Hello,

We sell flying toys online and want a small camera quadcopter for children from about eight years old, to fly at home and on calm days in the garden. We plan 100,000 a year.

It must fit the drone pocket of our existing carton, 190 x 160 x 50 mm, and weigh no more than 160 g. We want 13 minutes of flight, in air up to 30 °C. The battery must come out without tools and charge from a USB-C phone charger within two hours.

Beginners let go of the sticks, so indoors it has to stay where it is by itself. The camera should look anywhere from straight up to straight down, worked from our 2.4 GHz handset, and go from one end to the other within three seconds. Children will also turn it by hand, and that mustn't break it. The picture goes to a phone over Wi-Fi.

Most returns of our present model come from broken propellers, bent guards and dead motors. The new one should survive a 1 m drop onto a hard floor, in and out of its carton. Parents should be able to change a propeller with one small screwdriver. A child's finger must not reach a turning blade, and a 10 N press on the guarding must not push it into one. A blocked propeller must cut the power.

Our limit is 30 US dollars ex works, with battery but without handset and carton.

We understand that you have machining, sheet metal, die casting, moulding in plastics and rubber, printing, die cutting and electronics assembly in house or close by, and the usual suppliers of motors, cells, connectors and fasteners.

Kind regards,
Product manager, flying toys

**Design reasoning**

**What the brief means in numbers**

I aim at 122 g. The piece estimates add up to about 137 g, so I size the flight on 137 g, or 1.34 N. A 1 m drop then brings 1.34 N x 1 m = 1.3 J. The likely abuse is a fall onto a propeller ring, a thumb on the guard and a finger on the camera.

**1. Four rings that take the knocks**

Bare arms with 2 mm hoops would leave room for 66 mm propellers in a length of 145 mm. But a thin hoop bends into the blades, which is the present complaint. I use hollow ducts, 76 mm outside with a 61.4 mm bore. Each is closed from two mouldings, with a tongue of the lower one inside the upper, so that both take a knock.

The rotors stand 96 mm apart across and 69 mm apart lengthwise. Lengthwise, that leaves 7.6 mm between the bores, and neighbouring ducts merge. Across, it leaves 34.6 mm, just enough for a 33 mm body.

Ducts that filled the carton's pocket could take 65 mm propellers and save about 11% of the ideal power, but would leave 2 mm at the sides and 0.5 mm at the ends. At 172 x 145 mm the drone has 9 mm at the sides and 7.5 mm at the ends for shock.

**2. Thirteen minutes from one cell**

Four 58 mm propellers sweep 0.0106 m². Holding 1.34 N takes √(1.34 / (2 x 1.2 x 0.0106)) = 7.3 m/s of downwash, so 9.8 W of ideal power. With propeller, motor and driver losses I allow 25 W. A 3.7 V, 1,500 mAh cell holds 5.55 Wh: 5.55 / 25 = 0.22 h. A single cell also charges simply from 5 V.

Brushed motors cost less, but their brushes wear, and dead motors come back. I buy 1303 brushless outrunners on ball bearings and drive the propellers directly. Hover takes about 2.1 mN m at 18,500 rpm (estimate, to be tested), against 2.5 rated and 3.8 peak. At 10,000 rpm/V a motor gives 9.55 / 10,000 = 0.95 mN m per ampere, so the peak takes about 4.3 A with losses. The motor plugs carry 6.5 A a pole. The battery plug and protection board carry 20 A against 18 A at full thrust.

**3. Blades, guards and fingers**

The propellers are PA6-GF30 with four blades. The shaft centres them and two M1.4 screws drive them, so one screwdriver changes them. They clear the bore by at least 1.75 mm.

One polycarbonate guard covers both ducts of a side. Turned half a turn it fits the other side, so the price pays for one mould instead of two. It clips on, and stands 4.5 mm above the highest hub. I kept the grid open for air and mass. The fingers pay for that, which can't stay, as the check says.

**4. A camera that turns 180 degrees and gives way**

A servo in line with the camera would need 22 + 17 = 39 mm across a 32 mm nose. A crank and rod would come to a dead point within 180 degrees. So the servo lies behind the camera and turns it through moulded gears of 26 and 32 teeth, module 0.5, 14.5 mm apart. With about 5 degrees beyond each end, the camera travels 190 degrees. The servo turns 190 x 32/26 = 234 of its 270.

A foam washer between wheel and camera slips at an estimated 11 N mm. The servo gives 17 x 32/26 = 21 N mm there, so the washer yields first, both to a child's finger and at the end stops. At each start the servo runs to both ends, which brings a displaced camera back into step.

**5. Staying put, and stopping**

An optical flow camera in the belly watches the floor; a barometer and an inertial sensor do the rest. The barometer lies under foam, out of the draught. A shunt and a main switch feed the motor drivers. When a propeller is blocked, the controller opens the switch.

The video board is stacked over the front of the flight board, since the body is too narrow for both side by side. An aluminium spreader cools the Wi-Fi module. Air enters behind the camera and leaves through slots in the wings' floors.

**6. A battery that slides out at the tail**

The pack is 25.8 mm wide and 82 mm long. It slides on two rails onto keyed blades, and a thumb latch holds it. The latch's arm is 1.3 mm thick, and the front edge of its button, 10.5 mm from the root, bends up 0.85 mm to pass the shelf: strain 1.5 x 1.3 x 0.85 / 10.5² = 1.5%. The cell has 1.7 mm above it to swell into. Tray and lid are flame-retardant PC-ABS. The charger sits in the pack, so a spare charges outside the drone.

**7. Wires out of the blades' way**

Each motor stands on three struts. One is 4.9 mm wide, with a 2.9 mm channel for three 0.9 mm leads. A tab keeps them in. The camera's 1.3 mm lead passes through a hollow trunnion and loops behind its module, so that 20 mm of it share the twist.

**Making**

- Injection moulded, with walls mostly near 1 mm and draft on most drawn faces:
  - PC-ABS: lower frame with struts and motor seats, for toughness.
  - ABS: upper shell, nose cover, deck, key, keeper, camera shells and bezel, where it is tough enough and cheap.
  - PC: guards.
  - PA6-GF30: propellers.
  - Acetal wheel on a PA6 pinion: unlike plastics run well together dry.
  - PC-ABS V0: battery tray and lid.
- Die-cut: icon panel and lens face from PC film; foam pads and friction washer. They need only flat outlines.
- Stamped: heat spreader from 0.4 mm aluminium.
- Etched, placed and reflowed: three FR4 boards.
- Bought: motors, servo, both camera modules, Wi-Fi module, cell, protection board, connectors, switch and 46 screws, all with 1.4 mm threads.

**Assembly**

1. Screw the motors to the frame from below.
2. Drop in the flow camera and its pad; screw down the deck.
3. Screw down the flight board, plug in the motors, then stack the video board and fit the key.
4. Close the upper shell with twelve screws from below.
5. Build the camera head, mesh it with the servo in a fixture and lower both into their seats.
6. Fit the keeper, plug in servo and camera, and close the nose cover.
7. Add icon panel, propellers and guards; slide in the battery.

For service, the battery comes out without tools, a guard once its six hooks are eased outward, and each propeller with two screws.

**Check against the brief**

- Carton pocket 190 x 160 x 50 mm: met, 172 x 145 x 42 mm over everything.
- 160 g: to be weighed. I aim at 122 g, but the pieces sum to about 137 g, which leaves 23 g for the larger cell and the new grid.
- 13 minutes: **missed** once the cell keeps a reserve, since they take 25 x 13/60 = 5.4 of its 5.55 Wh. Before release it needs a larger cell, a larger pack to hold it and a stronger charger; a flight test with the new grid must also show that the motors hover within their rated torque.
- 30 °C air: to be tested. I estimate the flight board 35 K warmer at the end of a flight.
- Battery out without tools: met, a thumb lifts the latch's button 0.85 mm and two fingers draw the pack out by its ribs.
- Charging in two hours: to be tested. 1.5 Ah at 1 A is 1.5 h, plus the taper; the larger cell needs more than 1 A.
- Holding position indoors: to be tested, above all over plain floors.
- Calm days in the garden: to be tested, with the thrust that the new grid leaves.
- Handset and Wi-Fi picture: the Wi-Fi module and both antennas are fitted, but the handset's receiver isn't in the model yet and must be added to the flight board; pairing to be tested.
- Camera up to down in three seconds: met by rating, 180 degrees at 90 degrees a second takes 2 s.
- Camera turned by hand: to be tested; it rests on the washer's friction.
- 1 m drop, in and out of the carton: to be tested.
- Propeller with one screwdriver: to be tested. Two screws hold it, but the guard's six square-faced hooks must be eased off first. If that takes another tool, their faces must slope.
- Finger kept from the blades: **missed**. The guard leaves openings more than 18 mm wide, and the ducts are open below. This needs a finer grid on both sides before sale to children, its openings to be tried with a child-sized test finger. It will cost thrust and weight.
- 10 N press on the guard: **missed**. I estimate 12 N at a cage's centre, but only 5 N at the weakest place of its inner ring. Before release the new grid must brace that ring to stand at least 10 N, to be tested by pressing above and below.
- Blocked propeller cuts power: to be tested.
- 30 dollars: not costed. The shared guard, the ABS parts, the moulded gears and the catalogue electronics serve it, but it must be costed before release, with the larger cell and the new grid.
- 100,000 a year: not shown; the moulds' cavities and cycle times are to be worked out.

Other weak spots: the guard's clips are short and rely on the give of their bridges. Without it they would strain 1.5 x 1.2 x 0.4 / 3.45² = 6%, and polycarbonate bears about 4% once, so that give must be worked out, and the clips lengthened if it is too small. The camera's plain bearings have no seal against sand; they need a wear test, and a seal if they fail it. The model doesn't yet have the changes named above: it still has the 1,500 mAh cell with its pack and charger, the open guards with their unbraced inner rings, the ducts open below, and no receiver for the handset.

design.py (build123d, millimetres) builds the pieces and their assembly, and ends with product, the parts list, where each made piece names the folder of its shop programs. Its other words: bodies: what moves as one, the first standing still; joins: how the copies of a body hold; joints: a tree, each at 0 in the pose drawn; after: joints that move first; holds_by: the pair that keeps a setting, or hand, or load; stops: copies that meet at the end of a range; couples: gears, screws, belts and cables; cables: drawn only; order: each copy with the way it comes from, and how far; show: about six seconds of the product at work; comes_out: pulls right out; limbs: a latch, tab or flap that bends as part of its piece; yearly: how many are made in a year; spec: the ratings, loads, sizes and flows of such a product; drives: what moves each axis; tools: tool points with their payload; balances: it walks, flies, swims or balances. Part 1 of 3:

FILE: design.py
"""Ducted toy camera quadcopter. Nose toward -y; +x is the drone's own left."""
from functools import cache
from math import acos, atan2, cos, degrees, exp, pi, radians, sin, sqrt, tan

from build123d import *


# Layout
ROTOR_X, ROTOR_Y = 48, 34.5
JOINT = 19  # height of the joint between lower frame and upper shell
WALL, RING_WALL, RIB = 1.1, 1.0, 0.9
DRAFT, CORE_DRAFT = 0.6, 1
BASE = (Align.CENTER, Align.CENTER, Align.MIN)

# Ducts. Angles are those of the front left duct, from +x toward the tail; the others are its mirror images.
BORE_R, DUCT_R, CREST_R, LAND = 30.7, 38, 35.3, 1.4
CREST, DUCT_FOOT = 22.4, 13.5
LEDGE = 0.5  # the shell stands out over the frame, for the guard's clips
NOTCH_R = 4
NOTCH_X = ROTOR_X + sqrt((DUCT_R + NOTCH_R) ** 2 - ROTOR_Y ** 2)
TRAY_TAPER, TRAY_EDGE = 12, 4
TONGUE_FROM, TONGUE_TO, TONGUE_R, TONGUE_H = -136, 52, DUCT_R - RING_WALL - 0.1, 0.9  # on the frame, inside the shell's outer wall
VENTS, VENT_W = [(21, 13), (23.6, 13), (32.4, 8), (35, 6)], 1.4  # x and length of the slots in a wing's floor
# Where a duct flows into the fuselage: angle, radius of the crest, share of the wing's rise
WING = [(80, CREST_R, 0), (90, CREST_R, 0.5), (100, 35.8, 0.9), (110, 37.2, 1), (120, 40.3, 1), (128, 44.3, 1), (136, 49.5, 1), (142, 50, 0.97),
        (150, 46.5, 0.8), (165, 40, 0.45), (180, 37, 0.25), (200, 35.8, 0.15), (220, 35.4, 0.07), (240, CREST_R, 0)]
WING_STATIONS = [*range(80, 120, 5), *range(120, 150, 3), *range(150, 180, 5), *range(180, 241, 10)]
RISE = [(0, 11), (9, 10.9), (13, 10.3), (15.5, 8.7), (19, 5.8), (23, 3.9), (30, 2.3), (40, 1.1), (55, 0), (60, 0)]  # x, rise above the crest

# Fuselage. Rows: y, and the half widths of the hull, of the flank at the joint and of the flank at FLANK_TOP.
NOSE, TAIL, FLANK_TOP = -59.7, 54, 43
FLANK = [(-53, 15.6, 15.6, 12.4), (-40, 16.1, 16.1, 12.3), (-27, 16.4, 17.4, 12.0), (-14, 16.5, 19.8, 11.5), (0, 16.5, 21, 10.3), (14, 16.3, 19.8, 8.8),
         (27, 16, 17.4, 7.6), (38, 15.7, 15.9, 6.4), (48, 15.3, 15.3, 4.9)]
NOSE_CORNER, TAIL_CORNER, NOSE_LEAN, TAIL_LEAN = 4.5, 4.5, 1.2, 3
BACK = [(-60.2, 29.5), (-58.2, 36.3), (-54, 40.2), (-47, 41.7), (-39, 42), (-27, 42), (-14, 41.3), (-2, 39.9), (12, 37.6), (25, 34.9), (42, 30.8), (50, 28.6), (55, 25.4)]
HEIGHT, CROWN_R, CREASE_R = 42, 52, 0.9
BELLY, BELLY_R, HULL_TAPER = 3, 6, 0.9
CHIN_Y, CHIN_R, CHIN_SWEEP, CHIN_TIP_R, KEEL_X = -17, 76, 31.5, 7.2, 17
FRAME_END, BELLY_WINDOWS, BELLY_WINDOW = 52, (-9, 9.5, 28), 15.5
SEAM_Y, SEAM_Z, SEAM_LEAN, SEAM_GAP = -13.6, 41, 6, 0.4
COVER_SLOPE = 5  # the nose cover's lower edge runs through the tilt axis
POCKET_X, POCKET_Y = 11.5, -39.3
WINDOW_X, WINDOW_TOP = 11.2, 35.1
COVER_PEG, PEG_D, PEG_L, PEG_PRESS = (13, -54.6), 1.3, 2.2, 0.04
PAD_FRONT, PAD_REAR, PAD_TOP, PAD_X, PAD_LEAN = -53, -26, 34, 16.1, 6
# The fairing at the root of the front ring: height, centre x and y, half length, half width
FAIRING, FAIRING_ANGLE = [(20.5, 16.2, -50.6, 6.4, 2.6), (23.5, 15.2, -49.6, 4.4, 2.4), (26, 14.3, -48.8, 2.9, 2), (28, 13.4, -48.2, 1, 0.8)], 122
PANEL_Y, PANEL_Z, PANEL_SLOPE, PANEL_W, PANEL_L, PANEL_CORNER, FILM = 33.4, 31.8, 13.6, 13, 16.8, 0.6, 0.5
LAMPS = [(x, y) for x in (-3.2, 3.2) for y in (29.3, 37.3)]  # holes under the panel
KEY_Y, KEY_TOP, KEY_SLOPE, KEY_D, KEY_COLLAR = -1.7, 39.8, 8, 5.4, 36.5
SYMBOL_D, SYMBOL_LINE, SYMBOL_DEPTH, SYMBOL_OPEN = 6.6, 0.55, 0.3, 56

# Struts and motor seats
STRUT_ANGLES, WIRE_STRUT = (20, -100), 140
STRUT_FROM, STRUT_TO = (7, 6.5), (31.4, 16.2)
STRUT_SLOPE = (STRUT_TO[1] - STRUT_FROM[1]) / (STRUT_TO[0] - STRUT_FROM[0])
STRUT_W, STRUT_H, WIRE_STRUT_W = 3, 4.8, 4.9
STRUT_FLARE, STRUT_BLEND = 2.4, 2
CHANNEL_W, CHANNEL_FROM, CHANNEL_TO, CHANNEL_ROOF = 2.9, 4.9, 32.6, 1.3
KEEPER_TAB_R, KEEPER_TAB_L, KEEPER_TAB_W = 23.5, 4, 1.8
SEAT_R, SEAT_TOP, SEAT_FLOOR, SEAT_FOOT = 8.6, 8.4, 7.1, 4
FOOT_ANGLE, FOOT_R, FOOT_D = -45, 6.7, 3.2
SLIT_W, KEY_ANGLE, SEAT_KEY_W = 1.2, 50, 1.8  # the slit for the motor's leads, and the key for its base, lie to either side of the wire strut
PORT_W, PORT_L, PORT_R = 8.6, 3.2, 31.9
PIP_D, PIP_H, PIP_R = 1.2, 0.3, 12.5  # marks the clockwise propellers and a strut of their ducts

# Motor: 1303 outrunner. Base: three M1.4 on a 6.6 circle. Heights from the seat.
MOTOR_PCD, MOTOR_SCREW, MOTOR_PITCH, SHAFT_D = 6.6, 1.4, 0.3, 1.5
BELL_D, BELL_FOOT, BELL_CAP, BELL_TOP = 16.4, 1.6, 7.1, 8.6
MOTOR_BASE_D, BASE_RING_W, BASE_RING_H, BASE_NOTCH_R = 15.6, 1, 1, 7.25
BASE_ARM_W, BASE_ARM_R, MOTOR_BASE_H, TUBE_D, TUBE_TOP = 2.8, 4.7, 1.9, 5, 6.4
STATOR_D, STATOR_FOOT, STATOR_H, SLOTS, MAGNET_D = 13, 3, 3, 9, 15.2
BEARING_D, BEARING_W = 4, 2  # 681XZZ

# Propeller. Heights from the bell's top. Blade rows: radius, chord, blade angle, thickness
BLADES, HUB_D, HUB_H, BLADE_Z, CAMBER = 4, 9.4, 6, 3.2, 0.04
BLADE = [(3.2, 5.4, 42, 1.2), (7, 7, 33, 1.2), (11, 9.2, 24, 1.1), (15, 10.8, 18, 1), (19, 11.4, 14, 0.95), (23, 11, 12, 0.9), (26.5, 9.6, 10.5, 0.85), (28.8, 6, 10, 0.8)]
EAR_R, EAR_D, EAR_H, EAR_ANGLE = 6.1, 3.2, 1.4, 45
PROP_POSE = {(1, -1): 68, (1, 1): 62, (-1, -1): 80, (-1, 1): 75}

# Guard
RIM_R, RIM_TOP, RIM_FROM, RIM_TO = 35.9, 24.3, -125, 58
CAGE_R, CAGE_Z, CAGE_BAR, CAGE_H = 16.5, 28.9, 1.5, 2.4
SPOKE_W, SPOKE_H, INNER_SPOKE_H, SPOKE_FLARE, SPOKE_BLEND = 1.4, 2.2, 2, 2, 1.1
DOME = [(CAGE_R, CAGE_Z), (25, 28.3), (32, 26.3), (36.5, 23.4)]  # radius and height of a spoke's middle
SPOKES = [(99, 94), (16, 22), (-52, -56), (-129, -121.5)]  # angle at the inner ring, and at the rim
INNER_SPOKES = (99, -17, -129)
CLIPS, CLIP_SPAN, BRIDGE_SPAN, CLIP_WALL, CLIP_CATCH, CLIP_FOOT, BARB = (43, -33, -114), 9, 12.5, 1.2, JOINT - 0.05, 17.7, 0.4
TAB_R, TAB_T, TAB_SPAN, TAB_L, TAB_PLAY = 36.5, 1, 3.4, 1.6, 0.05  # under the spokes' ends, in slots of the shell
SADDLE_FROM, SADDLE_H, SADDLE_Z, SADDLE_SLOPE = 44.6, 1.7, 23.3, 4.5
SADDLE_FOOT, SADDLE_FOOT_D, SADDLE_SEAT, SADDLE_PEG = (46.4, 0), 2.4, CREST + 0.2, 1.4

# Camera head, built with the lens along z
CAMERA_Y, CAMERA_Z, TILT = -49.3, 26, 45
BARREL_R, BARREL_X, SNOUT_R, SNOUT_TOP, SHELL_WALL = 9.5, 11.1, 9.15, 9.7, 1.1
BEZEL_D, BEZEL_SEAT, BEZEL_TOP, FACE_D, FACE_HOLE, FACE_Z, LENS_D = 16.2, 8.7, 10.2, 15, 7.5, 9.7, 7.3
TRUNNION_D, TRUNNION_END, WHEEL_END, SEAT_PLAY, COLLAR_D, COLLAR_X, LEAD_WAY = 6, 12.6, 13.5, 0.2, 8, POCKET_X + 0.02, 4
STUB_D, GLUE_R, CAMERA_SPIGOT = 3.8, 7, 0.6
MODULE_W, MODULE_FOOT, MODULE_TOP, CAMERA_SCREW_Y, CAMERA_SCREW_Z = 8.5, -0.5, 4.5, 6.3, -2.2

# Tilt drive: a micro servo, a pair of gears, and a friction washer between the wheel and the camera
GEAR_M, WHEEL_TEETH, PINION_TEETH, GEAR_X, GEAR_W, BACKLASH = 0.5, 32, 26, 9.25, 1.8, 0.16
PINION_X, PINION_W, PINION_PRESS, JOURNAL_D = 9.5, 1.55, 0.04, 5
WASHER_D, WASHER_HOLE, WASHER_T, WASHER_POCKET = 12.4, 6.4, 1, 0.55
RECESS_D, RECESS_X, SHROUD_FOOT = GEAR_M * (WHEEL_TEETH + 2) + 0.1, GEAR_X - 0.1, 5
DRIVE_Y = CAMERA_Y + GEAR_M * (WHEEL_TEETH + PINION_TEETH) / 2
SERVO_L, SERVO_W, SERVO_H, SERVO_X, DRIVE_SHAFT, DRIVE_FLAT = 17, 6.2, 13.5, 8.7, 3, 2.4
SERVO_FOOT, SERVO_TOP = CAMERA_Z - SERVO_W / 2, CAMERA_Z - SERVO_W / 2 + SERVO_H
SERVO_EAR_X, SERVO_EAR_T, SERVO_EAR_W, SERVO_EAR_L = 2.65, 0.9, 4, 2.2
CRADLE_X, KEEPER_X, LUG_W, LUG_T, STOP_W, STOP_TOP = 3.7, 4.5, 3.6, 1.8, 4.4, WINDOW_TOP - 0.3
TILT_OVER = (5.3, 5)  # how far the snout goes past straight down to the chin, and past straight up to the deck's stop

# Deck, boards and plugs
DECK_TOP, DECK_X, DECK_FRONT, DECK_REAR = JOINT + WALL, 14, -38, 44
GUIDE_RIBS, GUIDE_PLAY, RAIL_X = (-18, 12, 26, 41), 0.12, 9.3
BOARD_Z, BOARD_T, BOARD_X, BOARD_FRONT, BOARD_REAR, BOARD_TONGUE, BOARD_SHOULDER = 22.6, 0.8, 12, -26.8, 40, 7.8, -21.8
BOARD_TOP, BOARD_WING_X, BOARD_WING_Y = BOARD_Z + BOARD_T, 14.3, 13.2
VIDEO_Z, VIDEO_T, VIDEO_X, VIDEO_FRONT, VIDEO_REAR, VIDEO_TONGUE = 29.5, 0.8, 11, -31, -4.1, 9.1
KEEPER_Z = VIDEO_Z + VIDEO_T
SOCKET_X, SOCKET_Y, STACK_Y, BARO = 9.7, 7, -7.6, (0, 33)
TILT_SOCKET, FLOW_SOCKET, CAMERA_SOCKET, RADIO_PAD = (-6.7, -23.8), (-0.4, -16.4), (1.3, -24.2), (0, 38)
WIFI_W, WIFI_H, WIFI_Y, WIFI_NOTCH = 15.4, 2.4, VIDEO_REAR - 8.2, 4.6  # ESP32-S3-MINI-1U
SPREADER_W, SPREADER_L, SPREADER_T, SPREADER_Y, SPREADER_CORNER, SPREADER_HOLE = 20, 34, 0.4, -3, 2, 5.6
SWITCH_H, PLUNGER_D, KEY_TRAVEL, KEY_STEM, KEY_SOCKET, KEY_PRESS = 7, 2.5, 0.25, 4.3, 2, 0.04
KEY_FLANGE, KEY_FLANGE_D = KEY_COLLAR - 0.35 - BOARD_TOP - SWITCH_H, KEY_D + 2
FOAM_W, FOAM_T, FOAM_SQUEEZE, FOAM_CORNER = 5, 4, 1, 0.8
FLOW_Y, FLOW_W, FLOW_Z, FLOW_H, FLOW_LENS, FLEX_Y = -31.8, 8, 9, 4, 5.4, -29.5
CUSHION_Y, CUSHION_W, CUSHION_L, CUSHION_T, CUSHION_SQUEEZE = FLOW_Y - 1.4, 7, 5, 1.5, 0.45
PLUG_X, PLUG_FRONT, PLUG_FOOT, BLADE_PITCH, BLADE_L, CONTACT_Z, PLUG_PIN_Y = 4.5, -26.5, 12.5, 4.4, 4.3, 15, -24.4
MOTOR_SOCKET, LEAD_SOCKET = (11.1, 7.4, 2, 7.2), (5, 4.25, 2.9, 4)  # Pico-Lock 205338 and JST SH: width, depth, height, width of the plug
SLIM_L, SLIM_W, SLIM_H = 8.6, 5, 1.5  # SlimStack 54722 and 55560, 24 poles, mated

# Battery module
PACK_X, PACK_FRONT, PACK_REAR, PACK_FOOT, PACK_TOP, PACK_R, PACK_WALL, PACK_PLAY = 12.9, -22, 60, 4.3, 18.8, 2.5, 0.9, 0.25
LID_Z, LID_LAP, BOND_LINE = PACK_TOP - PACK_WALL, 0.9, 0.05
FACET_X, FACET_Y, FACET_Z, FACET_WALL = 6, 5.5, 6, 1  # take off the pack's upper rear corners, in line with the tail
GRIPS, GRIP_W, GRIP_H, GRIP_FOOT = (53, 55, 57), 0.9, 0.6, 7
CELL_W, CELL_L, CELL_T, CELL_FRONT, CELL_Z = 23, 54, 11, -14.3, PACK_FOOT + PACK_WALL
CELL_PAD_W, CELL_PAD_H, CELL_PAD_T, CELL_PAD_SQUEEZE = 21, 9, 1.5, 0.5
BULKHEAD_Y, BULKHEAD_TOP = CELL_FRONT + CELL_L + CELL_PAD_T - CELL_PAD_SQUEEZE, CELL_Z + CELL_T - 0.2
LATCH_ROOT, LATCH_END, LATCH_W, LATCH_T, BUTTON_FROM, BUTTON_H = 42, 56, 13, 1.3, 50, 1.05
LATCH_PLAY, LATCH_TURN, LATCH_LIFT, BACKSTOP_X = 0.2, 4.9, 1.3, 4.3
SHELF_X, SHELF_END = 10.4, LATCH_END + 2.8
USB_W, USB_H, USB_L, USB_Y, USB_Z = 8.9, 3.2, 7.3, PACK_REAR - 0.2, 16.2  # USB-C receptacle
CHARGER_X, CHARGER_FRONT, CHARGER_REAR, CHARGER_T, PACK_RIB_X = 9.4, 45.4, PACK_REAR - 1.2, 0.8, 9
CHARGER_Z = USB_Z - USB_H / 2 - CHARGER_T

# Screws: thread-forming 1.4, and M1.4 in the motors
SCREW_D, SCREW_L, SHORT_L, KEEPER_L, MACHINE_L, HEAD_D, HEAD_H, PILOT, CLEAR, BOSS_D, HEAD_ROOM = 1.4, 5, 4, 6, 3, 2.7, 1.16, 1.1, 1.6, 3, 3.1
SHELL_SCREW_Z, SHELL_BOSS_Z, SHELL_BOSS_D, SPIGOT = 15.2, 16.2, 2.8, 0.8
RING_SCREW_R, RING_SCREW_ANGLES, WAIST_SCREW_X, WING_SCREW_X = 34.4, (-33, -128), 57, 28


def polar(r, angle, z=0.0):
    return Vector(r * cos(radians(angle)), r * sin(radians(angle)), z)


def both(x, y):
    return [(x, y), (-x, y)]


DUCT = Vector(ROTOR_X, -ROTOR_Y, 0)
RING_SCREWS = [DUCT + polar(RING_SCREW_R, a) for a in RING_SCREW_ANGLES]
LIP_SCREWS = [*((p.X, s * p.Y) for p in RING_SCREWS for s in (1, -1)), (WAIST_SCREW_X, 0)]  # on the left; the right is alike
WING_SCREWS = [(WING_SCREW_X, 0)]
DECK_SCREWS = both(7.3, -35) + both(17.5, 0)
BOARD_SCREWS = both(9.6, -14.6) + both(9.6, 37.4)
KEEPER_SCREWS = both(6.6, -29.1)
CAMERA_SCREWS = [(0, CAMERA_SCREW_Y), (0, -CAMERA_SCREW_Y)]
COVER_SCREWS = both(11, -24.8)
KEY_POSTS = both(5.6, KEY_Y + 2)
CHARGER_LEADS = both(6.4, CHARGER_FRONT + 1.6)  # plus, minus
MOTOR_SCREWS = [polar(MOTOR_PCD / 2, 60 + 120 * k) for k in range(3)]  # the leads leave at 0 degrees
PROP_SCREWS = [polar(EAR_R, EAR_ANGLE + 180 * k) for k in range(2)]
PANEL_PLANE = Plane((0, PANEL_Y, PANEL_Z), x_dir=(1, 0, 0)).rotated((-PANEL_SLOPE, 0, 0))
KEY_PLANE = Plane((0, KEY_Y, KEY_TOP), x_dir=(1, 0, 0)).rotated((-KEY_SLOPE, 0, 0))


# ---------------------------------------------------------------- Features that several pieces use

def through(rows, at, column):
    """The value of a column at a place between the rows, on a smooth curve that doesn't overshoot them."""
    xs, vs = [r[0] for r in rows], [r[column] for r in rows]
    k = max(min(sum(x <= at for x in xs) - 1, len(xs) - 2), 0)
    rates = [(b - a) / (d - c) for a, b, c, d in zip(vs, vs[1:], xs, xs[1:])]
    slopes = [rates[0], *(2 * p * q / (p + q) if p * q > 0 else 0 for p, q in zip(rates, rates[1:])), rates[-1]]
    h = xs[k + 1] - xs[k]
    t = (at - xs[k]) / h
    return (1 + 2 * t) * (1 - t) ** 2 * vs[k] + t * (1 - t) ** 2 * h * slopes[k] + t * t * (3 - 2 * t) * vs[k + 1] + t * t * (t - 1) * h * slopes[k + 1]


def level(z, down=False):
    return Plane((0, 0, z), x_dir=(1, 0, 0), z_dir=(0, 0, -1 if down else 1))


def radial(angle):
    """The upright plane through the z axis: its x runs outward, its y up."""
    return Plane((0, 0, 0), x_dir=polar(1, angle), z_dir=polar(1, angle - 90))


def block(x0, x1, y0, y1, root, tip, draft=0.0, corner=0.0):
    """A rib or pad that narrows by its draft from the height root to the height tip."""
    with BuildPart() as part:
        with BuildSketch(level(root, tip < root)):
            with Locations(((x0 + x1) / 2, (y0 + y1) / 2 * (-1 if tip < root else 1))):
                RectangleRounded(abs(x1 - x0), abs(y1 - y0), corner) if corner else Rectangle(abs(x1 - x0), abs(y1 - y0))
        extrude(amount=abs(tip - root), taper=draft)
    return part.part


def posts(places, d, root, tip, draft=DRAFT):
    """Round bosses or core pins, d across at the tip."""
    wide, way = d / 2 + abs(tip - root) * tan(radians(draft)), (0, 0, tip - root)
    planes = [Plane((p[0], p[1], root), z_dir=way) for p in map(tuple, places)]
    return [Solid.make_cone(wide, d / 2, abs(tip - root), p) if draft else Solid.make_cylinder(d / 2, abs(tip - root), p) for p in planes]


def holes(places, d, mouth, floor):
    return posts(places, d, mouth, floor, 0)


def shaft_x(d, x0, x1, y=0.0, z=0.0):
    return Solid.make_cylinder(d / 2, abs(x1 - x0), Plane((min(x0, x1), y, z), z_dir=(1, 0, 0)))


def turned(points, angle=0.0, span=360.0):
    """A polygon of (radius, z), revolved about z over span degrees from angle."""
    with BuildPart() as part:
        with BuildSketch(radial(angle)):
            Polygon(*points, align=None)
        revolve(axis=Axis.Z, revolution_arc=span)
    return part.part


def blended(width, length, flare, blend):
    """Stations along a bar that blends into what it meets at both ends: place and width."""
    near = [k * blend for k in (0, 0.5, 1, 1.6, 2.4, 3.4)]
    middle = length - 2 * near[-1]
    steps = round(middle / (1.3 * blend))
    places = [*near, *(near[-1] + middle * k / steps for k in range(1, steps)), *(length - s for s in near[::-1])]
    return [(s, width + flare * exp(-(min(s, length - s) / blend) ** 1.5)) for s in places]


def oval(width, high):
    return Face(Wire([Edge.make_spline([Vector(width / 2 * sin(k * pi / 6), -high / 2 * cos(k * pi / 6)) for k in range(12)], periodic=True, parameters=list(range(13)))]))


def pair(shape):
    return [shape, shape.mirror(Plane.YZ)]


def at_ducts(shape):
    """A feature drawn about the axis of the front left duct, at both left ducts."""
    front = shape.translate(DUCT)
    return [front, front.mirror(Plane.XZ)]


# ---------------------------------------------------------------- The skin. With an inset, each gives the room inside it.

def waterline(half_widths, z, nose, tail, inset):
    """The fuselage's outline at one height."""
    side = Edge.make_spline([Vector(w - 1.08 * inset, row[0], z) for w, row in zip(half_widths, FLANK)], parameters=[row[0] for row in FLANK])
    a, b = side @ 0, side @ 1
    front, rear = Vector(a.X - NOSE_CORNER + inset, nose + inset, z), Vector(b.X - TAIL_CORNER + inset, tail - inset, z)
    p, q = a + side % 0 * ((front.Y - a.Y) / (side % 0).Y), b + side % 1 * ((rear.Y - b.Y) / (side % 1).Y)
    half = [Edge.make_bezier(front, (front + p) / 2, (a + p) / 2, a), side, Edge.make_bezier(b, (b + q) / 2, (rear + q) / 2, rear)]
    across = lambda v: Vector(-v.X, v.Y, v.Z)
    return Face(Wire([Edge.make_line(across(front), front), *half, Edge.make_line(rear, across(rear)), *(e.mirror(Plane.YZ) for e in half[::-1])]))


@cache
def fuselage(inset=0.0):
    """Leaning flanks under a back that is arched along and crowned across."""
    spine, crown = Edge.make_spline([Vector(0, y, z) for y, z in BACK]), Axis((0, 0, HEIGHT - CROWN_R), (0, 1, 0))
    line = [spine @ (k / 40) + (spine % (k / 40)).cross(Vector(1, 0, 0)) * inset for k in range(41)]
    sides = Wire.make_polygon([line[-1], (0, line[-1].Y + 1, 10), (0, line[0].Y - 1, 10), line[0]], close=False)
    with BuildPart() as part:
        loft([waterline([r[2] for r in FLANK], JOINT, NOSE, TAIL, inset),
              waterline([r[3] for r in FLANK], FLANK_TOP, NOSE + NOSE_LEAN, TAIL - TAIL_LEAN, inset)], ruled=True)
        revolve(Face(Wire([Edge.make_spline(line), *sides.edges()])).rotate(crown, -50), crown, 100, mode=Mode.INTERSECT)
        if not inset:
            fillet(part.faces().sort_by(Axis.Z)[-1].edges(), CREASE_R)
    return part.part


def lip_section(angle, inset):
    """Across a duct's lip: bell mouth, land and shoulder."""
    crest_r, share, start = through(WING, angle, 1), through(WING, angle, 2), radians(10)
    mouth = []
    for k in range(13):
        t = start + (pi / 2 - start) * k / 12
        r = BORE_R + inset + (crest_r - BORE_R - inset) * (1 - cos(t) / cos(start))
        high = CREST - JOINT + share * through(RISE, ROTOR_X + r * cos(radians(angle)), 1) - inset * (1 + 0.3 * share)
        mouth.append(polar(r, angle, JOINT + high * (sin(t) - sin(start)) / (1 - sin(start))))
    top, land_r, outer_r = mouth[-1].Z, crest_r + LAND * (1 - inset / 2), crest_r + DUCT_R - CREST_R - inset
    land, foot = polar(land_r, angle, top), polar(outer_r, angle, JOINT)
    shoulder = Edge.make_bezier(land, polar(land_r + 0.7 * (outer_r - land_r), angle, top), polar(outer_r - 0.1, angle, JOINT + 0.65 * (top - JOINT)), foot)
    return Face(Wire([Edge.make_spline(mouth, parameters=list(range(13))), Edge.make_line(mouth[-1], land), shoulder, Edge.make_line(foot, mouth[0])]))


@cache
def lips(inset=0.0):
    """The upper halves of the two left ducts, with the wing between them."""
    sections = [lip_section(a, inset) for a in WING_STATIONS]
    with BuildPart() as ring:
        loft(sections)
        revolve(sections[-1], Axis.Z, 360 + WING_STATIONS[0] - WING_STATIONS[-1])
    with BuildPart() as part:
        add(ring.part.translate(DUCT))
        split(bisect_by=Plane.XZ, keep=Keep.TOP)
        mirror(about=Plane.XZ)
    return part.part


def notch_web():
    """Rounds the corner in which two ducts meet."""
    with BuildPart() as part:
        with BuildSketch(radial(128)) as section:
            Polygon((NOTCH_R + 0.1, JOINT), (NOTCH_R + 8, JOINT), (NOTCH_R + 8, CREST - 0.3), (NOTCH_R + 0.4, CREST - 0.3), align=None)
            fillet(section.vertices().group_by(Axis.Y)[-1].sort_by(Axis.X)[0], 1.4)
        revolve(axis=Axis.Z, revolution_arc=104)
        with BuildSketch():
            Polygon((-NOTCH_R - 7.5, 0), (0, -NOTCH_R - 1.6), (0, NOTCH_R + 1.6), align=None)
        extrude(amount=CREST, mode=Mode.INTERSECT)
    return part.part.translate((NOTCH_X, 0, 0))


def cheek_pad():
    """The raised facet on a cheek, and the fairing at the root of the front ring."""
    with BuildPart() as part:
        for sunk in (0, 2):
            with BuildSketch(Plane((PAD_X - sunk, 0, JOINT), x_dir=(0, 1, 0), z_dir=polar(1, 0, tan(radians(PAD_LEAN))))) as outline:
                grow, high = 1.2 * sunk, PAD_TOP - JOINT
                Polygon((PAD_FRONT - grow / 2, 1), (PAD_REAR + grow, 1), (PAD_REAR - 1 + grow, high + grow), (PAD_FRONT + 0.8 - grow / 2, high + grow), align=None)
                fillet(outline.vertices().group_by(Axis.Y)[-1].sort_by(Axis.X)[-1], 8 + grow)
                fillet(outline.vertices().group_by(Axis.Y)[-1].sort_by(Axis.X)[0], 2 + grow / 2)
        loft(ruled=True)
    with BuildPart() as fairing:
        for z, x, y, length, width in FAIRING:
            with BuildSketch(level(z)):
                with Locations((x, y)):
                    Ellipse(length, width, rotation=FAIRING_ANGLE)
        loft()
    return [part.part, fairing.part]


def pocket(grow=0.0, tip=HEIGHT + 2):
    """The camera's pocket, which opens away from the joint, upward or downward."""
    flare = abs(tip - JOINT) * tan(radians(DRAFT))
    return block(-POCKET_X - grow - flare, POCKET_X + grow + flare, NOSE - 10, POCKET_Y + grow + flare, tip, JOINT, DRAFT, 0.8 + grow)


def window(grow=0.0):
    """The opening behind the camera."""
    with BuildPart() as part:
        with BuildSketch(Plane.XZ.offset(-POCKET_Y - 3)) as outline:
            Polygon((-WINDOW_X - grow - 0.2, JOINT - 1), (WINDOW_X + grow + 0.2, JOINT - 1), (WINDOW_X + grow, WINDOW_TOP + grow), (-WINDOW_X - grow, WINDOW_TOP + grow), align=None)
            fillet(outline.vertices().group_by(Axis.Y)[-1], 1.2)
        extrude(amount=4)
    return part.part


def nose_zone(gap=0.0, reach=8):
    """All that lies ahead of the cross seam and above the nose cover's lower edge."""
    on_edge = lambda y: (y, CAMERA_Z + (y - CAMERA_Y) * tan(radians(COVER_SLOPE)))
    seam = lambda z: SEAM_Y - gap + (z - SEAM_Z) * tan(radians(SEAM_LEAN))
    with BuildPart() as part:
        with BuildSketch(Plane.YZ):
            Polygon(on_edge(NOSE - reach), on_edge(seam(on_edge(SEAM_Y)[1])), (seam(HEIGHT + reach), HEIGHT + reach), (NOSE - reach, HEIGHT + reach), align=None)
        extrude(amount=PAD_X + reach, both=True)
    return part.part


@cache
def upper_skin():
    """The left half of all that lies above the joint."""
    with BuildPart() as part:
        add(fuselage())
        split(bisect_by=Plane.YZ)
        add(lips())
        for feature in (notch_web(), *cheek_pad()):
            add(feature)
        add(pocket(), mode=Mode.SUBTRACT)
    return part.part


def trunnion_seats(grow=0.0):
    return shaft_x(TRUNNION_D + SEAT_PLAY + grow, -TRUNNION_END - SEAT_PLAY, WHEEL_END + SEAT_PLAY, CAMERA_Y, CAMERA_Z)


def cheek_hollows(grow=0.0):
    """Core out the nose cover's cheeks from below. The camera's lead runs in the right one; the left one ends behind the wheel's seat."""
    fronts = {-1: PAD_FRONT + 1.4, 1: CAMERA_Y + TRUNNION_D / 2 + 1.2}
    foot = CAMERA_Z - 1
    outer = PAD_X - (foot - JOINT) * tan(radians(PAD_LEAN)) - RING_WALL + grow
    under_pad = block(-outer, outer, NOSE, 0, foot, HEIGHT, PAD_LEAN)
    return [block(s * (POCKET_X + 1.05 - grow), s * PAD_X, y - grow, POCKET_Y + 5, foot, CAMERA_Z + 3.3 + grow, 1) & under_pad for s, y in fronts.items()]


def hull_plan(z, inset):
    taper = HULL_TAPER * (JOINT - z) / (JOINT - BELLY)
    return waterline([r[1] - taper for r in FLANK], z, NOSE + taper, TAIL - taper, inset)


@cache
def hull(inset=0.0):
    """The belly, which rises into the chin."""
    with BuildPart() as keel:
        with BuildSketch(Plane.YZ):
            with BuildLine():
                flat = Line((TAIL + 5, BELLY + inset), (CHIN_Y, BELLY + inset))
                chin = JernArc(flat @ 1, flat % 1, CHIN_R - inset, -CHIN_SWEEP)
                tip = JernArc(chin @ 1, chin % 1, CHIN_TIP_R - inset, CHIN_SWEEP - 90)
                Polyline(tip @ 1, ((tip @ 1).X, HEIGHT), (TAIL + 5, HEIGHT), flat @ 0)
            make_face()
        extrude(amount=KEEL_X - inset, both=True)
        fillet([e for e in keel.edges() if e.center().Z < JOINT and abs(e.center().X) > 1], BELLY_R - inset)
    with BuildPart() as part:
        loft([hull_plan(JOINT, inset), hull_plan(BELLY - 1, inset)], ruled=True)
        add(keel.part, mode=Mode.INTERSECT)
    return part.part


@cache
def tray(inset=0.0):
    """The lower halves of the two left ducts, with the wing's floor between them."""
    r, toward = DUCT_R - LEDGE - inset, degrees(atan2(ROTOR_Y, NOTCH_X - ROTOR_X))
    flip = lambda v: Vector(v.X, -v.Y, 0)
    inner, front, meet = DUCT + polar(r, 180), DUCT + polar(r, 270), DUCT + polar(r, toward)
    with BuildPart() as part:
        with BuildSketch(level(JOINT, down=True)):
            with BuildLine():
                ThreePointArc(inner, front, meet)
                ThreePointArc(meet, (NOTCH_X - (DUCT_R + NOTCH_R - r), 0), flip(meet))
                ThreePointArc(flip(meet), flip(front), flip(inner))
                Line(flip(inner), inner)
            make_face()
        extrude(amount=JOINT - DUCT_FOOT - inset, taper=TRAY_TAPER)
        fillet(part.faces().sort_by(Axis.Z)[0].edges(), TRAY_EDGE - inset)
        if inset:
            add(posts([DUCT, flip(DUCT)], 2 * (BORE_R + 0.9 * inset), DUCT_FOOT - 1, JOINT + 1, 1), mode=Mode.SUBTRACT)
        else:
            waist = strut_height(BORE_R)
            bore = turned([(0, DUCT_FOOT - 1), (BORE_R + 1, DUCT_FOOT - 1), (BORE_R - 0.1, DUCT_FOOT + 0.5), (BORE_R - 0.15, waist), (BORE_R, JOINT), (0, JOINT)])
            add([bore.translate(DUCT), bore.translate(flip(DUCT))], mode=Mode.SUBTRACT)
    return part.part


# ---------------------------------------------------------------- Body

def strut_height(r):
    return STRUT_FROM[1] + (r - STRUT_FROM[0]) * STRUT_SLOPE


def strut_plane(angle, r):
    """Across a strut: x runs sideways, y up from its middle line."""
    return Plane(polar(r, angle, strut_height(r)), x_dir=polar(1, angle + 90), z_dir=polar(1, angle))


def strut(angle):
    """Oval, or an arch over the wires; it blends into the seat and the duct."""
    with BuildPart() as part:
        for s, w in blended(WIRE_STRUT_W if angle == WIRE_STRUT else STRUT_W, STRUT_TO[0] - STRUT_FROM[0], STRUT_FLARE, STRUT_BLEND):
            with BuildSketch(strut_plane(angle, STRUT_FROM[0] + s)) as section:
                if angle == WIRE_STRUT:
                    Polygon((w / 2, 0), *both(w / 2 - 0.05, STRUT_H / 2), (-w / 2, 0), *both(0.05 - w / 2, -STRUT_H / 2), align=None)
                    fillet(section.vertices().group_by(Axis.Y)[-1], 1.2 + (w - WIRE_STRUT_W) / 3)
                    fillet(section.vertices().group_by(Axis.Y)[0], 0.5 + (w - WIRE_STRUT_W) / 2)
                else:
                    add(oval(w, STRUT_H))
        loft()
    return part.part


def strut_bar(across0, across1, up0, up1, r0, r1, draft=0.0):
    """A bar along the wire strut, measured from the strut's middle line. With a draft, it narrows upward."""
    lean = tan(radians(draft))
    with BuildSketch() as section:
        Polygon((across0 + lean * up0, up0), (across1 - lean * up0, up0), (across1 - lean * up1, up1), (across0 + lean * up1, up1), align=None)
    return Solid.extrude(strut_plane(WIRE_STRUT, r0) * section.face(), polar(r1 - r0, WIRE_STRUT, (r1 - r0) * STRUT_SLOPE))


def wire_channel(grow=0.0):
    return strut_bar(-CHANNEL_W / 2 - grow, CHANNEL_W / 2 + grow, -STRUT_H, CHANNEL_ROOF + grow, CHANNEL_FROM, CHANNEL_TO + grow, 1)


def tab_window(floor, grow=0.0):
    """The window through which the mould forms the tab that keeps the wires in."""
    half = KEEPER_TAB_L / 2 + grow
    return strut_bar(CHANNEL_W / 2 - KEEPER_TAB_W - grow, CHANNEL_W / 2 + 0.1 + grow, floor, STRUT_H, KEEPER_TAB_R - half, KEEPER_TAB_R + half, -1)


def lead_port():
    """A slot in the wing's floor that passes a motor's plug"""
    return block(PORT_R, PORT_R + PORT_L, -PORT_W / 2, PORT_W / 2, DUCT_FOOT - 1, JOINT, corner=0.8).rotate(Axis.Z, WIRE_STRUT)


def motor_seat():
    """A cup on three sloping struts, with its foot. The struts' roots centre the motor, a key clocks it, and its leads are laid in through a slit."""
    pilot_r = MOTOR_BASE_D / 2 + 0.1
    with BuildPart() as part:
        with BuildSketch(Plane.XZ) as cup:
            Polygon((1.7, SEAT_FLOOR), (6.7, SEAT_FLOOR), (6.85, SEAT_FOOT), (SEAT_R - 0.75, SEAT_FOOT), (SEAT_R, strut_height(SEAT_R)), (SEAT_R - 0.1, SEAT_TOP), (1.7, SEAT_TOP), align=None)
            fillet(cup.vertices().group_by(Axis.Y)[-1].sort_by(Axis.X)[-1], 0.4)
        revolve(axis=Axis.Z)
        add([strut(a) for a in (*STRUT_ANGLES, WIRE_STRUT)])
        add(posts([polar(FOOT_R, FOOT_ANGLE)], FOOT_D, SEAT_FLOOR + 0.2, 0, 2))
        fillet(part.faces().sort_by(Axis.Z)[0].edges(), 0.8)
        add(turned([(0, SEAT_TOP), (pilot_r, SEAT_TOP), (pilot_r + 0.01, SEAT_TOP + 0.4), (pilot_r + 0.7, SEAT_TOP + 1.5), (0, SEAT_TOP + 1.5)]), mode=Mode.SUBTRACT)
        add(block(BASE_NOTCH_R + 0.05, SEAT_R - 0.2, -SEAT_KEY_W / 2, SEAT_KEY_W / 2, SEAT_TOP - 0.5, SEAT_TOP + BASE_RING_H, 4).rotate(Axis.Z, WIRE_STRUT + KEY_ANGLE))
        add(holes([p.rotate(Axis.Z, WIRE_STRUT) for p in MOTOR_SCREWS], CLEAR, SEAT_FLOOR, SEAT_TOP), mode=Mode.SUBTRACT)
        for cut in (block(CHANNEL_FROM, pilot_r + 0.2, -CHANNEL_W / 2, CHANNEL_W / 2, SEAT_FOOT, SEAT_TOP + 2), block(CHANNEL_FROM, CHANNEL_FROM + SLIT_W, -SEAT_R, 0, SEAT_FOOT, SEAT_TOP + 2)):
            add(cut.rotate(Axis.Z, WIRE_STRUT), mode=Mode.SUBTRACT)
    return part.part


def pack_section(grow, y0, y1, top=JOINT + 1):
    """The battery's section, from y0 to y1."""
    lean = tan(radians(1))
    wide, foot = PACK_X + grow, PACK_FOOT - grow
    with BuildPart() as part:
        with BuildSketch(Plane.XZ.offset(-y1)) as section:
            Polygon(*both(wide - (PACK_TOP - foot) * lean, foot)[::-1], *both(wide - (PACK_TOP - top) * lean, top), align=None)
            fillet(section.vertices().group_by(Axis.Y)[0], PACK_R + grow)
        extrude(amount=y1 - y0)
    return part.part


def chin_walls(thick):
    """What stays solid round the camera's pocket, below the joint."""
    return [block(-POCKET_X - thick - 0.1, POCKET_X + thick + 0.1, NOSE - 5, POCKET_Y + thick + 0.2, 0, JOINT + 1, DRAFT),
            block(POCKET_X, 20, NOSE - 5, PAD_FRONT + thick - WALL, 0, JOINT + 1, DRAFT)]


def tongue():
    """Rises from the duct's outer wall into the shell, so that both halves take a knock together"""
    root, top = JOINT - 2.2, JOINT + TONGUE_H
    return turned([(TONGUE_R - 0.82, root), (TONGUE_R - 0.4, root), (TONGUE_R, JOINT), (TONGUE_R - 0.03, top - 0.3), (TONGUE_R - 0.25, top), (TONGUE_R - 0.78, top)],
                  TONGUE_FROM, TONGUE_TO - TONGUE_FROM)


def make_lower_frame():
    bay_x, back_y, flow_x = PACK_X + PACK_PLAY, PLUG_FRONT - 0.1, FLOW_W / 2 + 0.1
    guide_x, floor = PACK_X + GUIDE_PLAY - (LID_Z - BELLY) * tan(radians(DRAFT)), BELLY + WALL
    with BuildPart() as room:
        add(hull(WALL))
        add(tray(RING_WALL))
        add(chin_walls(WALL), mode=Mode.SUBTRACT)
        add([block(guide_x, bay_x + 2.9, y - 0.6, y + 0.6, BELLY, JOINT, DRAFT) for y in GUIDE_RIBS], mode=Mode.SUBTRACT)
        # The wall behind the battery plug, a rib that flanks the plug and stops the battery, and the flow camera's pocket
        add(block(-PLUG_X - 1, PLUG_X + 1, back_y - 1.1, back_y + 0.1, BELLY, JOINT, DRAFT), mode=Mode.SUBTRACT)
        add(block(PLUG_X + 0.05, PLUG_X + 1.3, back_y - 1.2, PACK_FRONT + 0.05, BELLY, JOINT, DRAFT), mode=Mode.SUBTRACT)
        add(block(-flow_x - 1, flow_x + 1, FLOW_Y - flow_x - 1, back_y - 0.5, BELLY, FLOW_Z + 2, DRAFT), mode=Mode.SUBTRACT)
        add(posts(DECK_SCREWS, BOSS_D, BELLY, JOINT) + posts(LIP_SCREWS, HEAD_ROOM + 1.7, DUCT_FOOT, SHELL_BOSS_Z, 2), mode=Mode.SUBTRACT)
        add(posts(WING_SCREWS, SHELL_BOSS_D + 2.4, DUCT_FOOT, SHELL_BOSS_Z + SPIGOT, 2), mode=Mode.SUBTRACT)
        add(posts(WING_SCREWS, SHELL_BOSS_D + 0.15, SHELL_BOSS_Z + SPIGOT, SHELL_BOSS_Z, 8))  # locates the upper shell
    with BuildPart() as part:
        add(hull())
        split(bisect_by=Plane.YZ)
        add(tray())
        add(at_ducts(motor_seat()))
        add(room.part, mode=Mode.SUBTRACT)
        add(at_ducts(tongue()))
        add([pocket(tip=0), pack_section(PACK_PLAY - 0.05, GUIDE_RIBS[-1] + 2, TAIL + 1), block(-bay_x - 1.2, bay_x + 1.2, FRAME_END, TAIL + 1, 0, JOINT + 1)], mode=Mode.SUBTRACT)
        add(at_ducts(wire_channel()) + at_ducts(tab_window(1 - STRUT_H / 2)) + at_ducts(lead_port()), mode=Mode.SUBTRACT)
        add(at_ducts(strut_bar(CHANNEL_W / 2 - KEEPER_TAB_W + 0.1, CHANNEL_W / 2 + 0.7, 0.2 - STRUT_H / 2, 1.1 - STRUT_H / 2, KEEPER_TAB_R - 1.6, KEEPER_TAB_R + 1.6)))
        # The shelf in which the battery's latch catches, and the rail on which the battery slides
        add(split(block(-SHELF_X, SHELF_X, FRAME_END - 4, SHELF_END, BELLY, floor, corner=2), Plane.YZ, mode=Mode.PRIVATE))
        add(block(RAIL_X - 0.5, RAIL_X + 0.5, PACK_FRONT + 4, LATCH_END, floor - 0.3, PACK_FOOT))
        # The flow camera's seat with its lead-in and port, the latch's window, and the way to the nose cover's screw
        add([block(-flow_x, flow_x, FLOW_Y - flow_x, FLOW_Y + flow_x, FLOW_Z, FLOW_Z + 2), *posts([(0, FLOW_Y)], FLOW_LENS + 0.05, FLOW_Z, 0, 1),
             block(-LATCH_W / 2 - 0.6, LATCH_W / 2 + 0.6, BUTTON_FROM - 6, LATCH_END + LATCH_PLAY, 0, PACK_FOOT, corner=0.5), *holes(COVER_SCREWS[:1], HEAD_ROOM + 0.3, 0, FLOW_Z)], mode=Mode.SUBTRACT)
        add(block(-flow_x - 0.35, flow_x + 0.35, FLOW_Y - flow_x - 0.35, FLOW_Y + flow_x - 0.1, FLOW_Z + 2, FLOW_Z + 1.2, 30), mode=Mode.SUBTRACT)
        # Air that comes in behind the camera leaves through the wings' floors; the belly is open under the battery
        add([block(x - VENT_W / 2, x + VENT_W / 2, -length / 2, length / 2, DUCT_FOOT - 1, JOINT, corner=0.6) for x, length in VENTS], mode=Mode.SUBTRACT)
        add([block(1.3 - RAIL_X, RAIL_X - 1.3, y - BELLY_WINDOW / 2, y + BELLY_WINDOW / 2, 0, PACK_FOOT, corner=3) for y in BELLY_WINDOWS], mode=Mode.SUBTRACT)
        add(holes(LIP_SCREWS + WING_SCREWS, CLEAR, DUCT_FOOT - 1, SHELL_BOSS_Z) + holes(LIP_SCREWS + WING_SCREWS, HEAD_ROOM, DUCT_FOOT - 1, SHELL_SCREW_Z)
            + holes(DECK_SCREWS, PILOT, JOINT, JOINT - 4.6), mode=Mode.SUBTRACT)
        mirror(about=Plane.YZ)
        pip, top = DUCT + polar(PIP_R, STRUT_ANGLES[0]), strut_height(PIP_R + PIP_D / 2) + STRUT_H / 2
        add(posts([pip, -pip], PIP_D, top - 1.2, top + PIP_H, 3))
    return part.part


def upright(plane, sketch, depth):
    """A sketch on a sloping plane, carried straight up (or down), as the mould draws."""
    return Solid.extrude(plane * sketch.face(), (0, 0, depth))


def cheek_walls(thick):
    """What stays solid round the camera's pocket, above the joint."""
    return [block(-POCKET_X - thick, POCKET_X + thick, NOSE - 5, POCKET_Y + thick + 0.1, CAMERA_Z + 6, JOINT - 1, DRAFT),
            block(POCKET_X, 20, NOSE - 5, PAD_FRONT + thick - 0.7, CAMERA_Z + 6, JOINT - 1, DRAFT)]


def panel_recess(grow=0.0):
    with BuildSketch() as recess:
        RectangleRounded(PANEL_W + 0.6 + 2 * grow, PANEL_L + 0.6 + 2 * grow, 0.8 + grow)
    return upright(PANEL_PLANE.offset(-grow), recess.sketch, 4)


def guard_tabs(play=0.0, foot=CREST - TAB_L):
    """With a play, their slots."""
    r0, r1, span, lead_in = TAB_R - TAB_T / 2 - play, TAB_R + TAB_T / 2 + play, TAB_SPAN + 2 * degrees(play / TAB_R), 0 if play else 0.2
    section = [(r0, CREST + 0.5), (r0, foot + 0.5), (r0 + lead_in, foot), (r1 - lead_in, foot), (r1, foot + 0.5), (r1, CREST + 0.5)]
    return [turned(section, a - span / 2, span) for _, a in SPOKES[1:]]


def pinion_seat(grow=0.0):
    """Open upward, in the same wall as the wheel's seat, so that one moulding sets the gears' distance"""
    r = (JOURNAL_D + SEAT_PLAY) / 2 + grow
    with BuildPart() as part:
        with BuildSketch(Plane.YZ.offset(POCKET_X - 0.5 - grow)):
            with Locations((DRIVE_Y, CAMERA_Z)):
                Circle(r)
                Polygon((-r, 0), (r, 0), (r + 0.6, 3), (-r - 0.6, 3), align=None)
        extrude(amount=WALL + 0.8 + 2 * grow)
    return part.part


def make_upper_shell():
    with BuildSketch() as symbol:
        Circle(SYMBOL_D / 2)
        Polygon((0, 0), polar(SYMBOL_D, -90 - SYMBOL_OPEN / 2), polar(SYMBOL_D, -90 + SYMBOL_OPEN / 2), align=None, mode=Mode.SUBTRACT)
    with BuildPart() as room:
        add(fuselage(WALL))
        add(panel_recess(RING_WALL), mode=Mode.SUBTRACT)
        add(posts([(0, KEY_Y)], KEY_D + 2.2, HEIGHT, KEY_COLLAR, 1), mode=Mode.SUBTRACT)
        # A rib holds the deck's tail down, and behind the deck carries on the battery bay's roof
        add(block(5, 6.2, DECK_REAR - 3, TAIL, CREST + 10, JOINT, DRAFT) - block(0, 8, DECK_REAR - 4, DECK_REAR + 0.2, JOINT - 1, DECK_TOP), mode=Mode.SUBTRACT)
        add(lips(RING_WALL))
        add(cheek_walls(WALL), mode=Mode.SUBTRACT)
    with BuildPart() as bearings:  # for the wheel and the pinion
        rear = DRIVE_Y + JOURNAL_D / 2 + 1.8
        add(shaft_x(TRUNNION_D + 2.4, POCKET_X + 0.6, WHEEL_END + 1, CAMERA_Y, CAMERA_Z))
        add(block(POCKET_X, POCKET_X + WALL, POCKET_Y, rear, CAMERA_Z + 6, JOINT, DRAFT))
        add(block(POCKET_X + 0.2, PAD_X - 0.9, rear - WALL - 0.1, rear - 0.05, CAMERA_Z + 6, JOINT, DRAFT) & fuselage(WALL / 2))
        add([nose_zone(), pocket()], mode=Mode.SUBTRACT)
    with BuildPart() as part:
        add(upper_skin())
        add(nose_zone(), mode=Mode.SUBTRACT)
        add(room.part, mode=Mode.SUBTRACT)
        add([window(), *holes(LAMPS, 2.4, PANEL_Z - 4, PANEL_Z + 4), *holes([COVER_PEG], PEG_D - PEG_PRESS, CAMERA_Z, CAMERA_Z - PEG_L - 1)], mode=Mode.SUBTRACT)
        add(posts(LIP_SCREWS, SHELL_BOSS_D, CREST - 0.7, SHELL_BOSS_Z) + posts(WING_SCREWS, SHELL_BOSS_D, CREST + 1.8, SHELL_BOSS_Z))
        add(holes(LIP_SCREWS, PILOT, SHELL_BOSS_Z, CREST - 1.5) + holes(WING_SCREWS, PILOT, SHELL_BOSS_Z, CREST + 1.3), mode=Mode.SUBTRACT)
        add([slot for tab in guard_tabs(TAB_PLAY, JOINT - 1) for slot in at_ducts(tab)], mode=Mode.SUBTRACT)
        add(holes([SADDLE_FOOT], SADDLE_FOOT_D + 0.3, CREST + 2, SADDLE_SEAT) + holes([SADDLE_FOOT], SADDLE_PEG + 2 * TAB_PLAY, SADDLE_SEAT, JOINT), mode=Mode.SUBTRACT)
        add([panel_recess(), upright(KEY_PLANE.offset(-SYMBOL_DEPTH), symbol.sketch, 2), *holes([(0, KEY_Y)], KEY_D + 0.2, KEY_COLLAR - 1, HEIGHT),
             block(-0.8, 0.8, KEY_Y, KEY_Y + KEY_D, KEY_COLLAR - 1, KEY_COLLAR + 1.4)], mode=Mode.SUBTRACT)
        mirror(about=Plane.YZ)
        add(bearings.part)
        add([trunnion_seats(), pinion_seat(), *posts([(0, KEY_Y)], KEY_D + 0.1, KEY_COLLAR, KEY_COLLAR + 0.6, 30)], mode=Mode.SUBTRACT)
        # A boss holds the foam dry on the barometer
        tip = BOARD_TOP + FOAM_T - FOAM_SQUEEZE
        add(split(posts([BARO], FOAM_W - 0.4, PANEL_Z + 1, tip)[0] - posts([BARO], FOAM_W - 2.4, tip, PANEL_Z + 1)[0], PANEL_PLANE.offset(-RING_WALL / 2), Keep.BOTTOM, Mode.PRIVATE))
    return part.part


def make_nose_cover():
    x, y = COVER_SCREWS[0]
    with BuildPart() as room:
        add(fuselage(WALL))
        add(block(-20, 20, NOSE - 5, POCKET_Y + 1.25, HEIGHT + 1, JOINT - 1, DRAFT), mode=Mode.SUBTRACT)
        add(posts([(x, y)], BOSS_D, HEIGHT + 1, VIDEO_Z - 0.4), mode=Mode.SUBTRACT)
        add(block(x, 20, y - 0.6, y + 0.6, HEIGHT + 1, VIDEO_Z + 0.2, DRAFT), mode=Mode.SUBTRACT)
    with BuildPart() as part:
        add(upper_skin())
        add(nose_zone(SEAM_GAP), mode=Mode.INTERSECT)
        add(room.part, mode=Mode.SUBTRACT)
        add([window(), *holes([(x, y)], PILOT, VIDEO_Z - 1, VIDEO_Z + 6)], mode=Mode.SUBTRACT)
        add(holes([COVER_PEG], PEG_D, CAMERA_Z, CAMERA_Z - PEG_L - 0.5))  # ties the two halves of the camera's seat together
        chamfer(part.faces().sort_by(Axis.Z)[0].edges(), 0.3)
        mirror(about=Plane.YZ)
        add([trunnion_seats(), *cheek_hollows()], mode=Mode.SUBTRACT)
    return part.part


def make_icon_panel():
    with BuildPart() as part:
        with BuildSketch():
            RectangleRounded(PANEL_W, PANEL_L, PANEL_CORNER)
        extrude(amount=FILM)
    return part.part

def make_power_key():
    """Built from the top of the switch's plunger, on which it is pressed."""
    flange, top = KEY_FLANGE, Plane((0, 0, KEY_TOP - BOARD_TOP - SWITCH_H), x_dir=(1, 0, 0)).rotated((-KEY_SLOPE, 0, 0))
    with BuildSketch() as bar:
        with Locations((0, -KEY_D / 2)):
            SlotOverall(KEY_D + 1, SYMBOL_LINE, rotation=90)
    with BuildPart() as part:
        grip = (PLUNGER_D - KEY_PRESS) / 2
        add(turned([(0, flange + 1.6), (0.85, flange + 1.6), (0.95, 0), (grip, 0), (grip, 0.3 - KEY_SOCKET), (grip + 0.25, -KEY_SOCKET), (KEY_STEM / 2 - 0.03, -KEY_SOCKET),
                    (KEY_STEM / 2 + 0.05, flange - 1), (KEY_FLANGE_D / 2, flange - 1), (KEY_FLANGE_D / 2, flange),
                    (KEY_D / 2, flange), (KEY_D / 2 - 0.04, flange + 5), (0, flange + 5)]))  # flange and stem
        split(bisect_by=top, keep=Keep.BOTTOM)
        add(block(-0.65, 0.65, KEY_D / 2 - 0.4, KEY_D / 2 + 0.8, flange, flange + 1.25))  # keeps it from turning
        add(upright(top.offset(-SYMBOL_DEPTH), bar.sketch, 2), mode=Mode.SUBTRACT)
    return part.part


# ---------------------------------------------------------------- Guard

def dome_height(r):
    return through(DOME, r, 1)


def saddle_plane():
    return Plane((NOTCH_X - NOTCH_R, 0, SADDLE_Z), x_dir=(1, 0, 0)).rotated((0, SADDLE_SLOPE, 0))


def saddle_outline():
    """The plate that joins the two cages, measured from the notch between the ducts."""
    shift = Vector(NOTCH_X - NOTCH_R, 0, 0)
    inner, outer, start = DUCT + polar(RIM_R + 0.2, RIM_TO - 6) - shift, DUCT + polar(DUCT_R - 0.3, RIM_TO - 6) - shift, Vector(SADDLE_FROM, -2.1) - shift
    flip = lambda v: Vector(v.X, -v.Y, 0)
    with BuildSketch() as outline:
        with BuildLine():
            ThreePointArc(start, (start.X / 2, -2.3), inner)
            Line(inner, outer)
            ThreePointArc(outer, (-0.1, 0), flip(outer))
            Line(flip(outer), flip(inner))
            ThreePointArc(flip(inner), (start.X / 2, 2.3), flip(start))
            Line(flip(start), start)
        make_face()
    return outline.sketch


def spoke(start, end, high):
    """An oval bar on the dome between two points of the plan."""
    plan = [start + (end - start) * (k / 6) for k in range(7)]
    path = Edge.make_spline([p + Vector(0, 0, dome_height(max(p.length, CAGE_R))) for p in plan])
    with BuildPart() as part:
        for s, w in blended(SPOKE_W, path.length, SPOKE_FLARE, SPOKE_BLEND):
            along = path % (s / path.length)
            with BuildSketch(Plane(path @ (s / path.length), x_dir=Vector(0, 0, 1).cross(along), z_dir=along)):
                add(oval(w if start.length > CAGE_R or s > CAGE_R / 2 else SPOKE_W, high))
        loft()
    return part.part


def cage():
    """Rim, clips, spokes and inner ring over the front left duct."""
    hook_r, outer_r, barb_r = DUCT_R + 0.1, DUCT_R + 0.1 + CLIP_WALL, DUCT_R - BARB
    with BuildPart() as part:
        with BuildSketch(radial(RIM_FROM)):
            with BuildLine():
                Polyline((RIM_R, RIM_TOP - 0.55), (RIM_R + 0.05, CREST), (DUCT_R - 0.05, CREST), (DUCT_R, CREST + 0.3))
                Bezier((DUCT_R, CREST + 0.3), (DUCT_R - 0.1, RIM_TOP), (RIM_R + 0.05, RIM_TOP + 0.7), (RIM_R, RIM_TOP - 0.55))
            make_face()
        revolve(axis=Axis.Z, revolution_arc=RIM_TO - RIM_FROM)
        for a in CLIPS:
            add(turned([(DUCT_R - 0.8, CREST), (outer_r, CREST), (outer_r, CREST + 0.3), (outer_r - 0.1, CREST + 0.9), (DUCT_R - 0.8, CREST + 1.2)], a - BRIDGE_SPAN / 2, BRIDGE_SPAN))
            add(turned([(RIM_R - 1, CREST - 1), (hook_r + 0.05, CREST - 1), (hook_r + 0.1, RIM_TOP + 1), (RIM_R - 1, RIM_TOP + 1)], a - CLIP_SPAN / 2, CLIP_SPAN), mode=Mode.SUBTRACT)
            add(turned([(hook_r + 0.06, CREST), (hook_r, CLIP_CATCH), (barb_r, CLIP_CATCH), (barb_r, CLIP_CATCH - 0.25), (hook_r + 0.1, CLIP_FOOT),
                        (outer_r - 0.12, CLIP_FOOT), (outer_r - 0.06, CREST)], a - CLIP_SPAN / 2, CLIP_SPAN))
        add(guard_tabs())
    with BuildPart() as whole:
        with BuildSketch(radial(180)):
            with Locations((CAGE_R, CAGE_Z)):
                RectangleRounded(CAGE_BAR, CAGE_H, 0.7)
        revolve(axis=Axis.Z)
        add(holes([(0, 0)], 2.2, CAGE_Z - SPOKE_H / 2, CAGE_Z + SPOKE_H / 2))
        for a in INNER_SPOKES:
            add(spoke(polar(0.5, a), polar(CAGE_R - 0.15, a), INNER_SPOKE_H))
        for k, (a0, a1) in enumerate(SPOKES):
            add(spoke(polar(CAGE_R + 0.05, a0), polar(DOME[-1][0] if k else ROTOR_Y - 0.6, a1), SPOKE_H))
        add(part.part)
    return whole.part


def make_guard():
    front = cage().translate(DUCT)
    with BuildPart() as saddle:
        extrude(saddle_plane() * saddle_outline(), amount=SADDLE_H / 2, both=True)
        fillet(saddle.faces().sort_by(Axis.Z)[-1].edges(), 0.5)
        # Its foot stands on the waist, with a peg in it
        add(posts([SADDLE_FOOT], SADDLE_FOOT_D, SADDLE_Z + SADDLE_H, SADDLE_SEAT) + holes([SADDLE_FOOT], SADDLE_PEG, SADDLE_SEAT, SADDLE_SEAT - TAB_L))
        chamfer(saddle.faces().sort_by(Axis.Z)[0].edges(), 0.3)
    with BuildPart() as part:
        add(saddle.part)
        add([front, front.mirror(Plane.XZ)])
    return part.part


# ---------------------------------------------------------------- Rotors

def blade_point(row, along, off):
    """A point of a blade's section: along the chord from -1 to 1, and off its camber line."""
    r, chord, angle, _ = row
    u, v = along * chord / 2, CAMBER * chord * (1 - along ** 2) + off
    return Vector(r, u * cos(radians(angle)) - v * sin(radians(angle)), BLADE_Z + u * sin(radians(angle)) + v * cos(radians(angle)))


def blade_section(row):
    full = lambda s: abs(s) ** 0.6 * (1 if s > 0 else -1)
    turns = [radians(-90 + 22.5 * k) for k in range(16)]
    return Edge.make_spline([blade_point(row, cos(t), row[3] / 2 * full(round(sin(t), 6))) for t in turns], periodic=True)


@cache
def make_propeller_ccw():
    with BuildPart() as blade:
        loft([Face(Wire(blade_section(row))) for row in BLADE])
    with BuildPart() as part:
        Cone(HUB_D / 2 + 0.1, HUB_D / 2, HUB_H, align=BASE, rotation=(0, 0, EAR_ANGLE + 90))
        fillet(part.edges().sort_by(Axis.Z)[-1], 0.4)
        with PolarLocations(0, BLADES):
            add(blade.part)
        with BuildSketch():
            SlotCenterToCenter(2 * EAR_R, EAR_D, rotation=EAR_ANGLE)
        extrude(amount=EAR_H)
        add(turned([(1.7, 0), (HUB_D / 2 - 1, 0), (HUB_D / 2 - 1.1, HUB_H - WALL), (1.8, HUB_H - WALL)]), mode=Mode.SUBTRACT)
        add(holes([(0, 0)], SHAFT_D + 0.05, 0, HUB_H) + holes(PROP_SCREWS, CLEAR - 0.1, 0, EAR_H), mode=Mode.SUBTRACT)
    return part.part


def make_propeller_cw():
    with BuildPart() as part:
        add(make_propeller_ccw().mirror(radial(EAR_ANGLE)))
        add(posts([polar(HUB_D / 2 - 1.5, EAR_ANGLE + 180)], PIP_D, HUB_H - 0.2, HUB_H + PIP_H, 3))
    return part.part
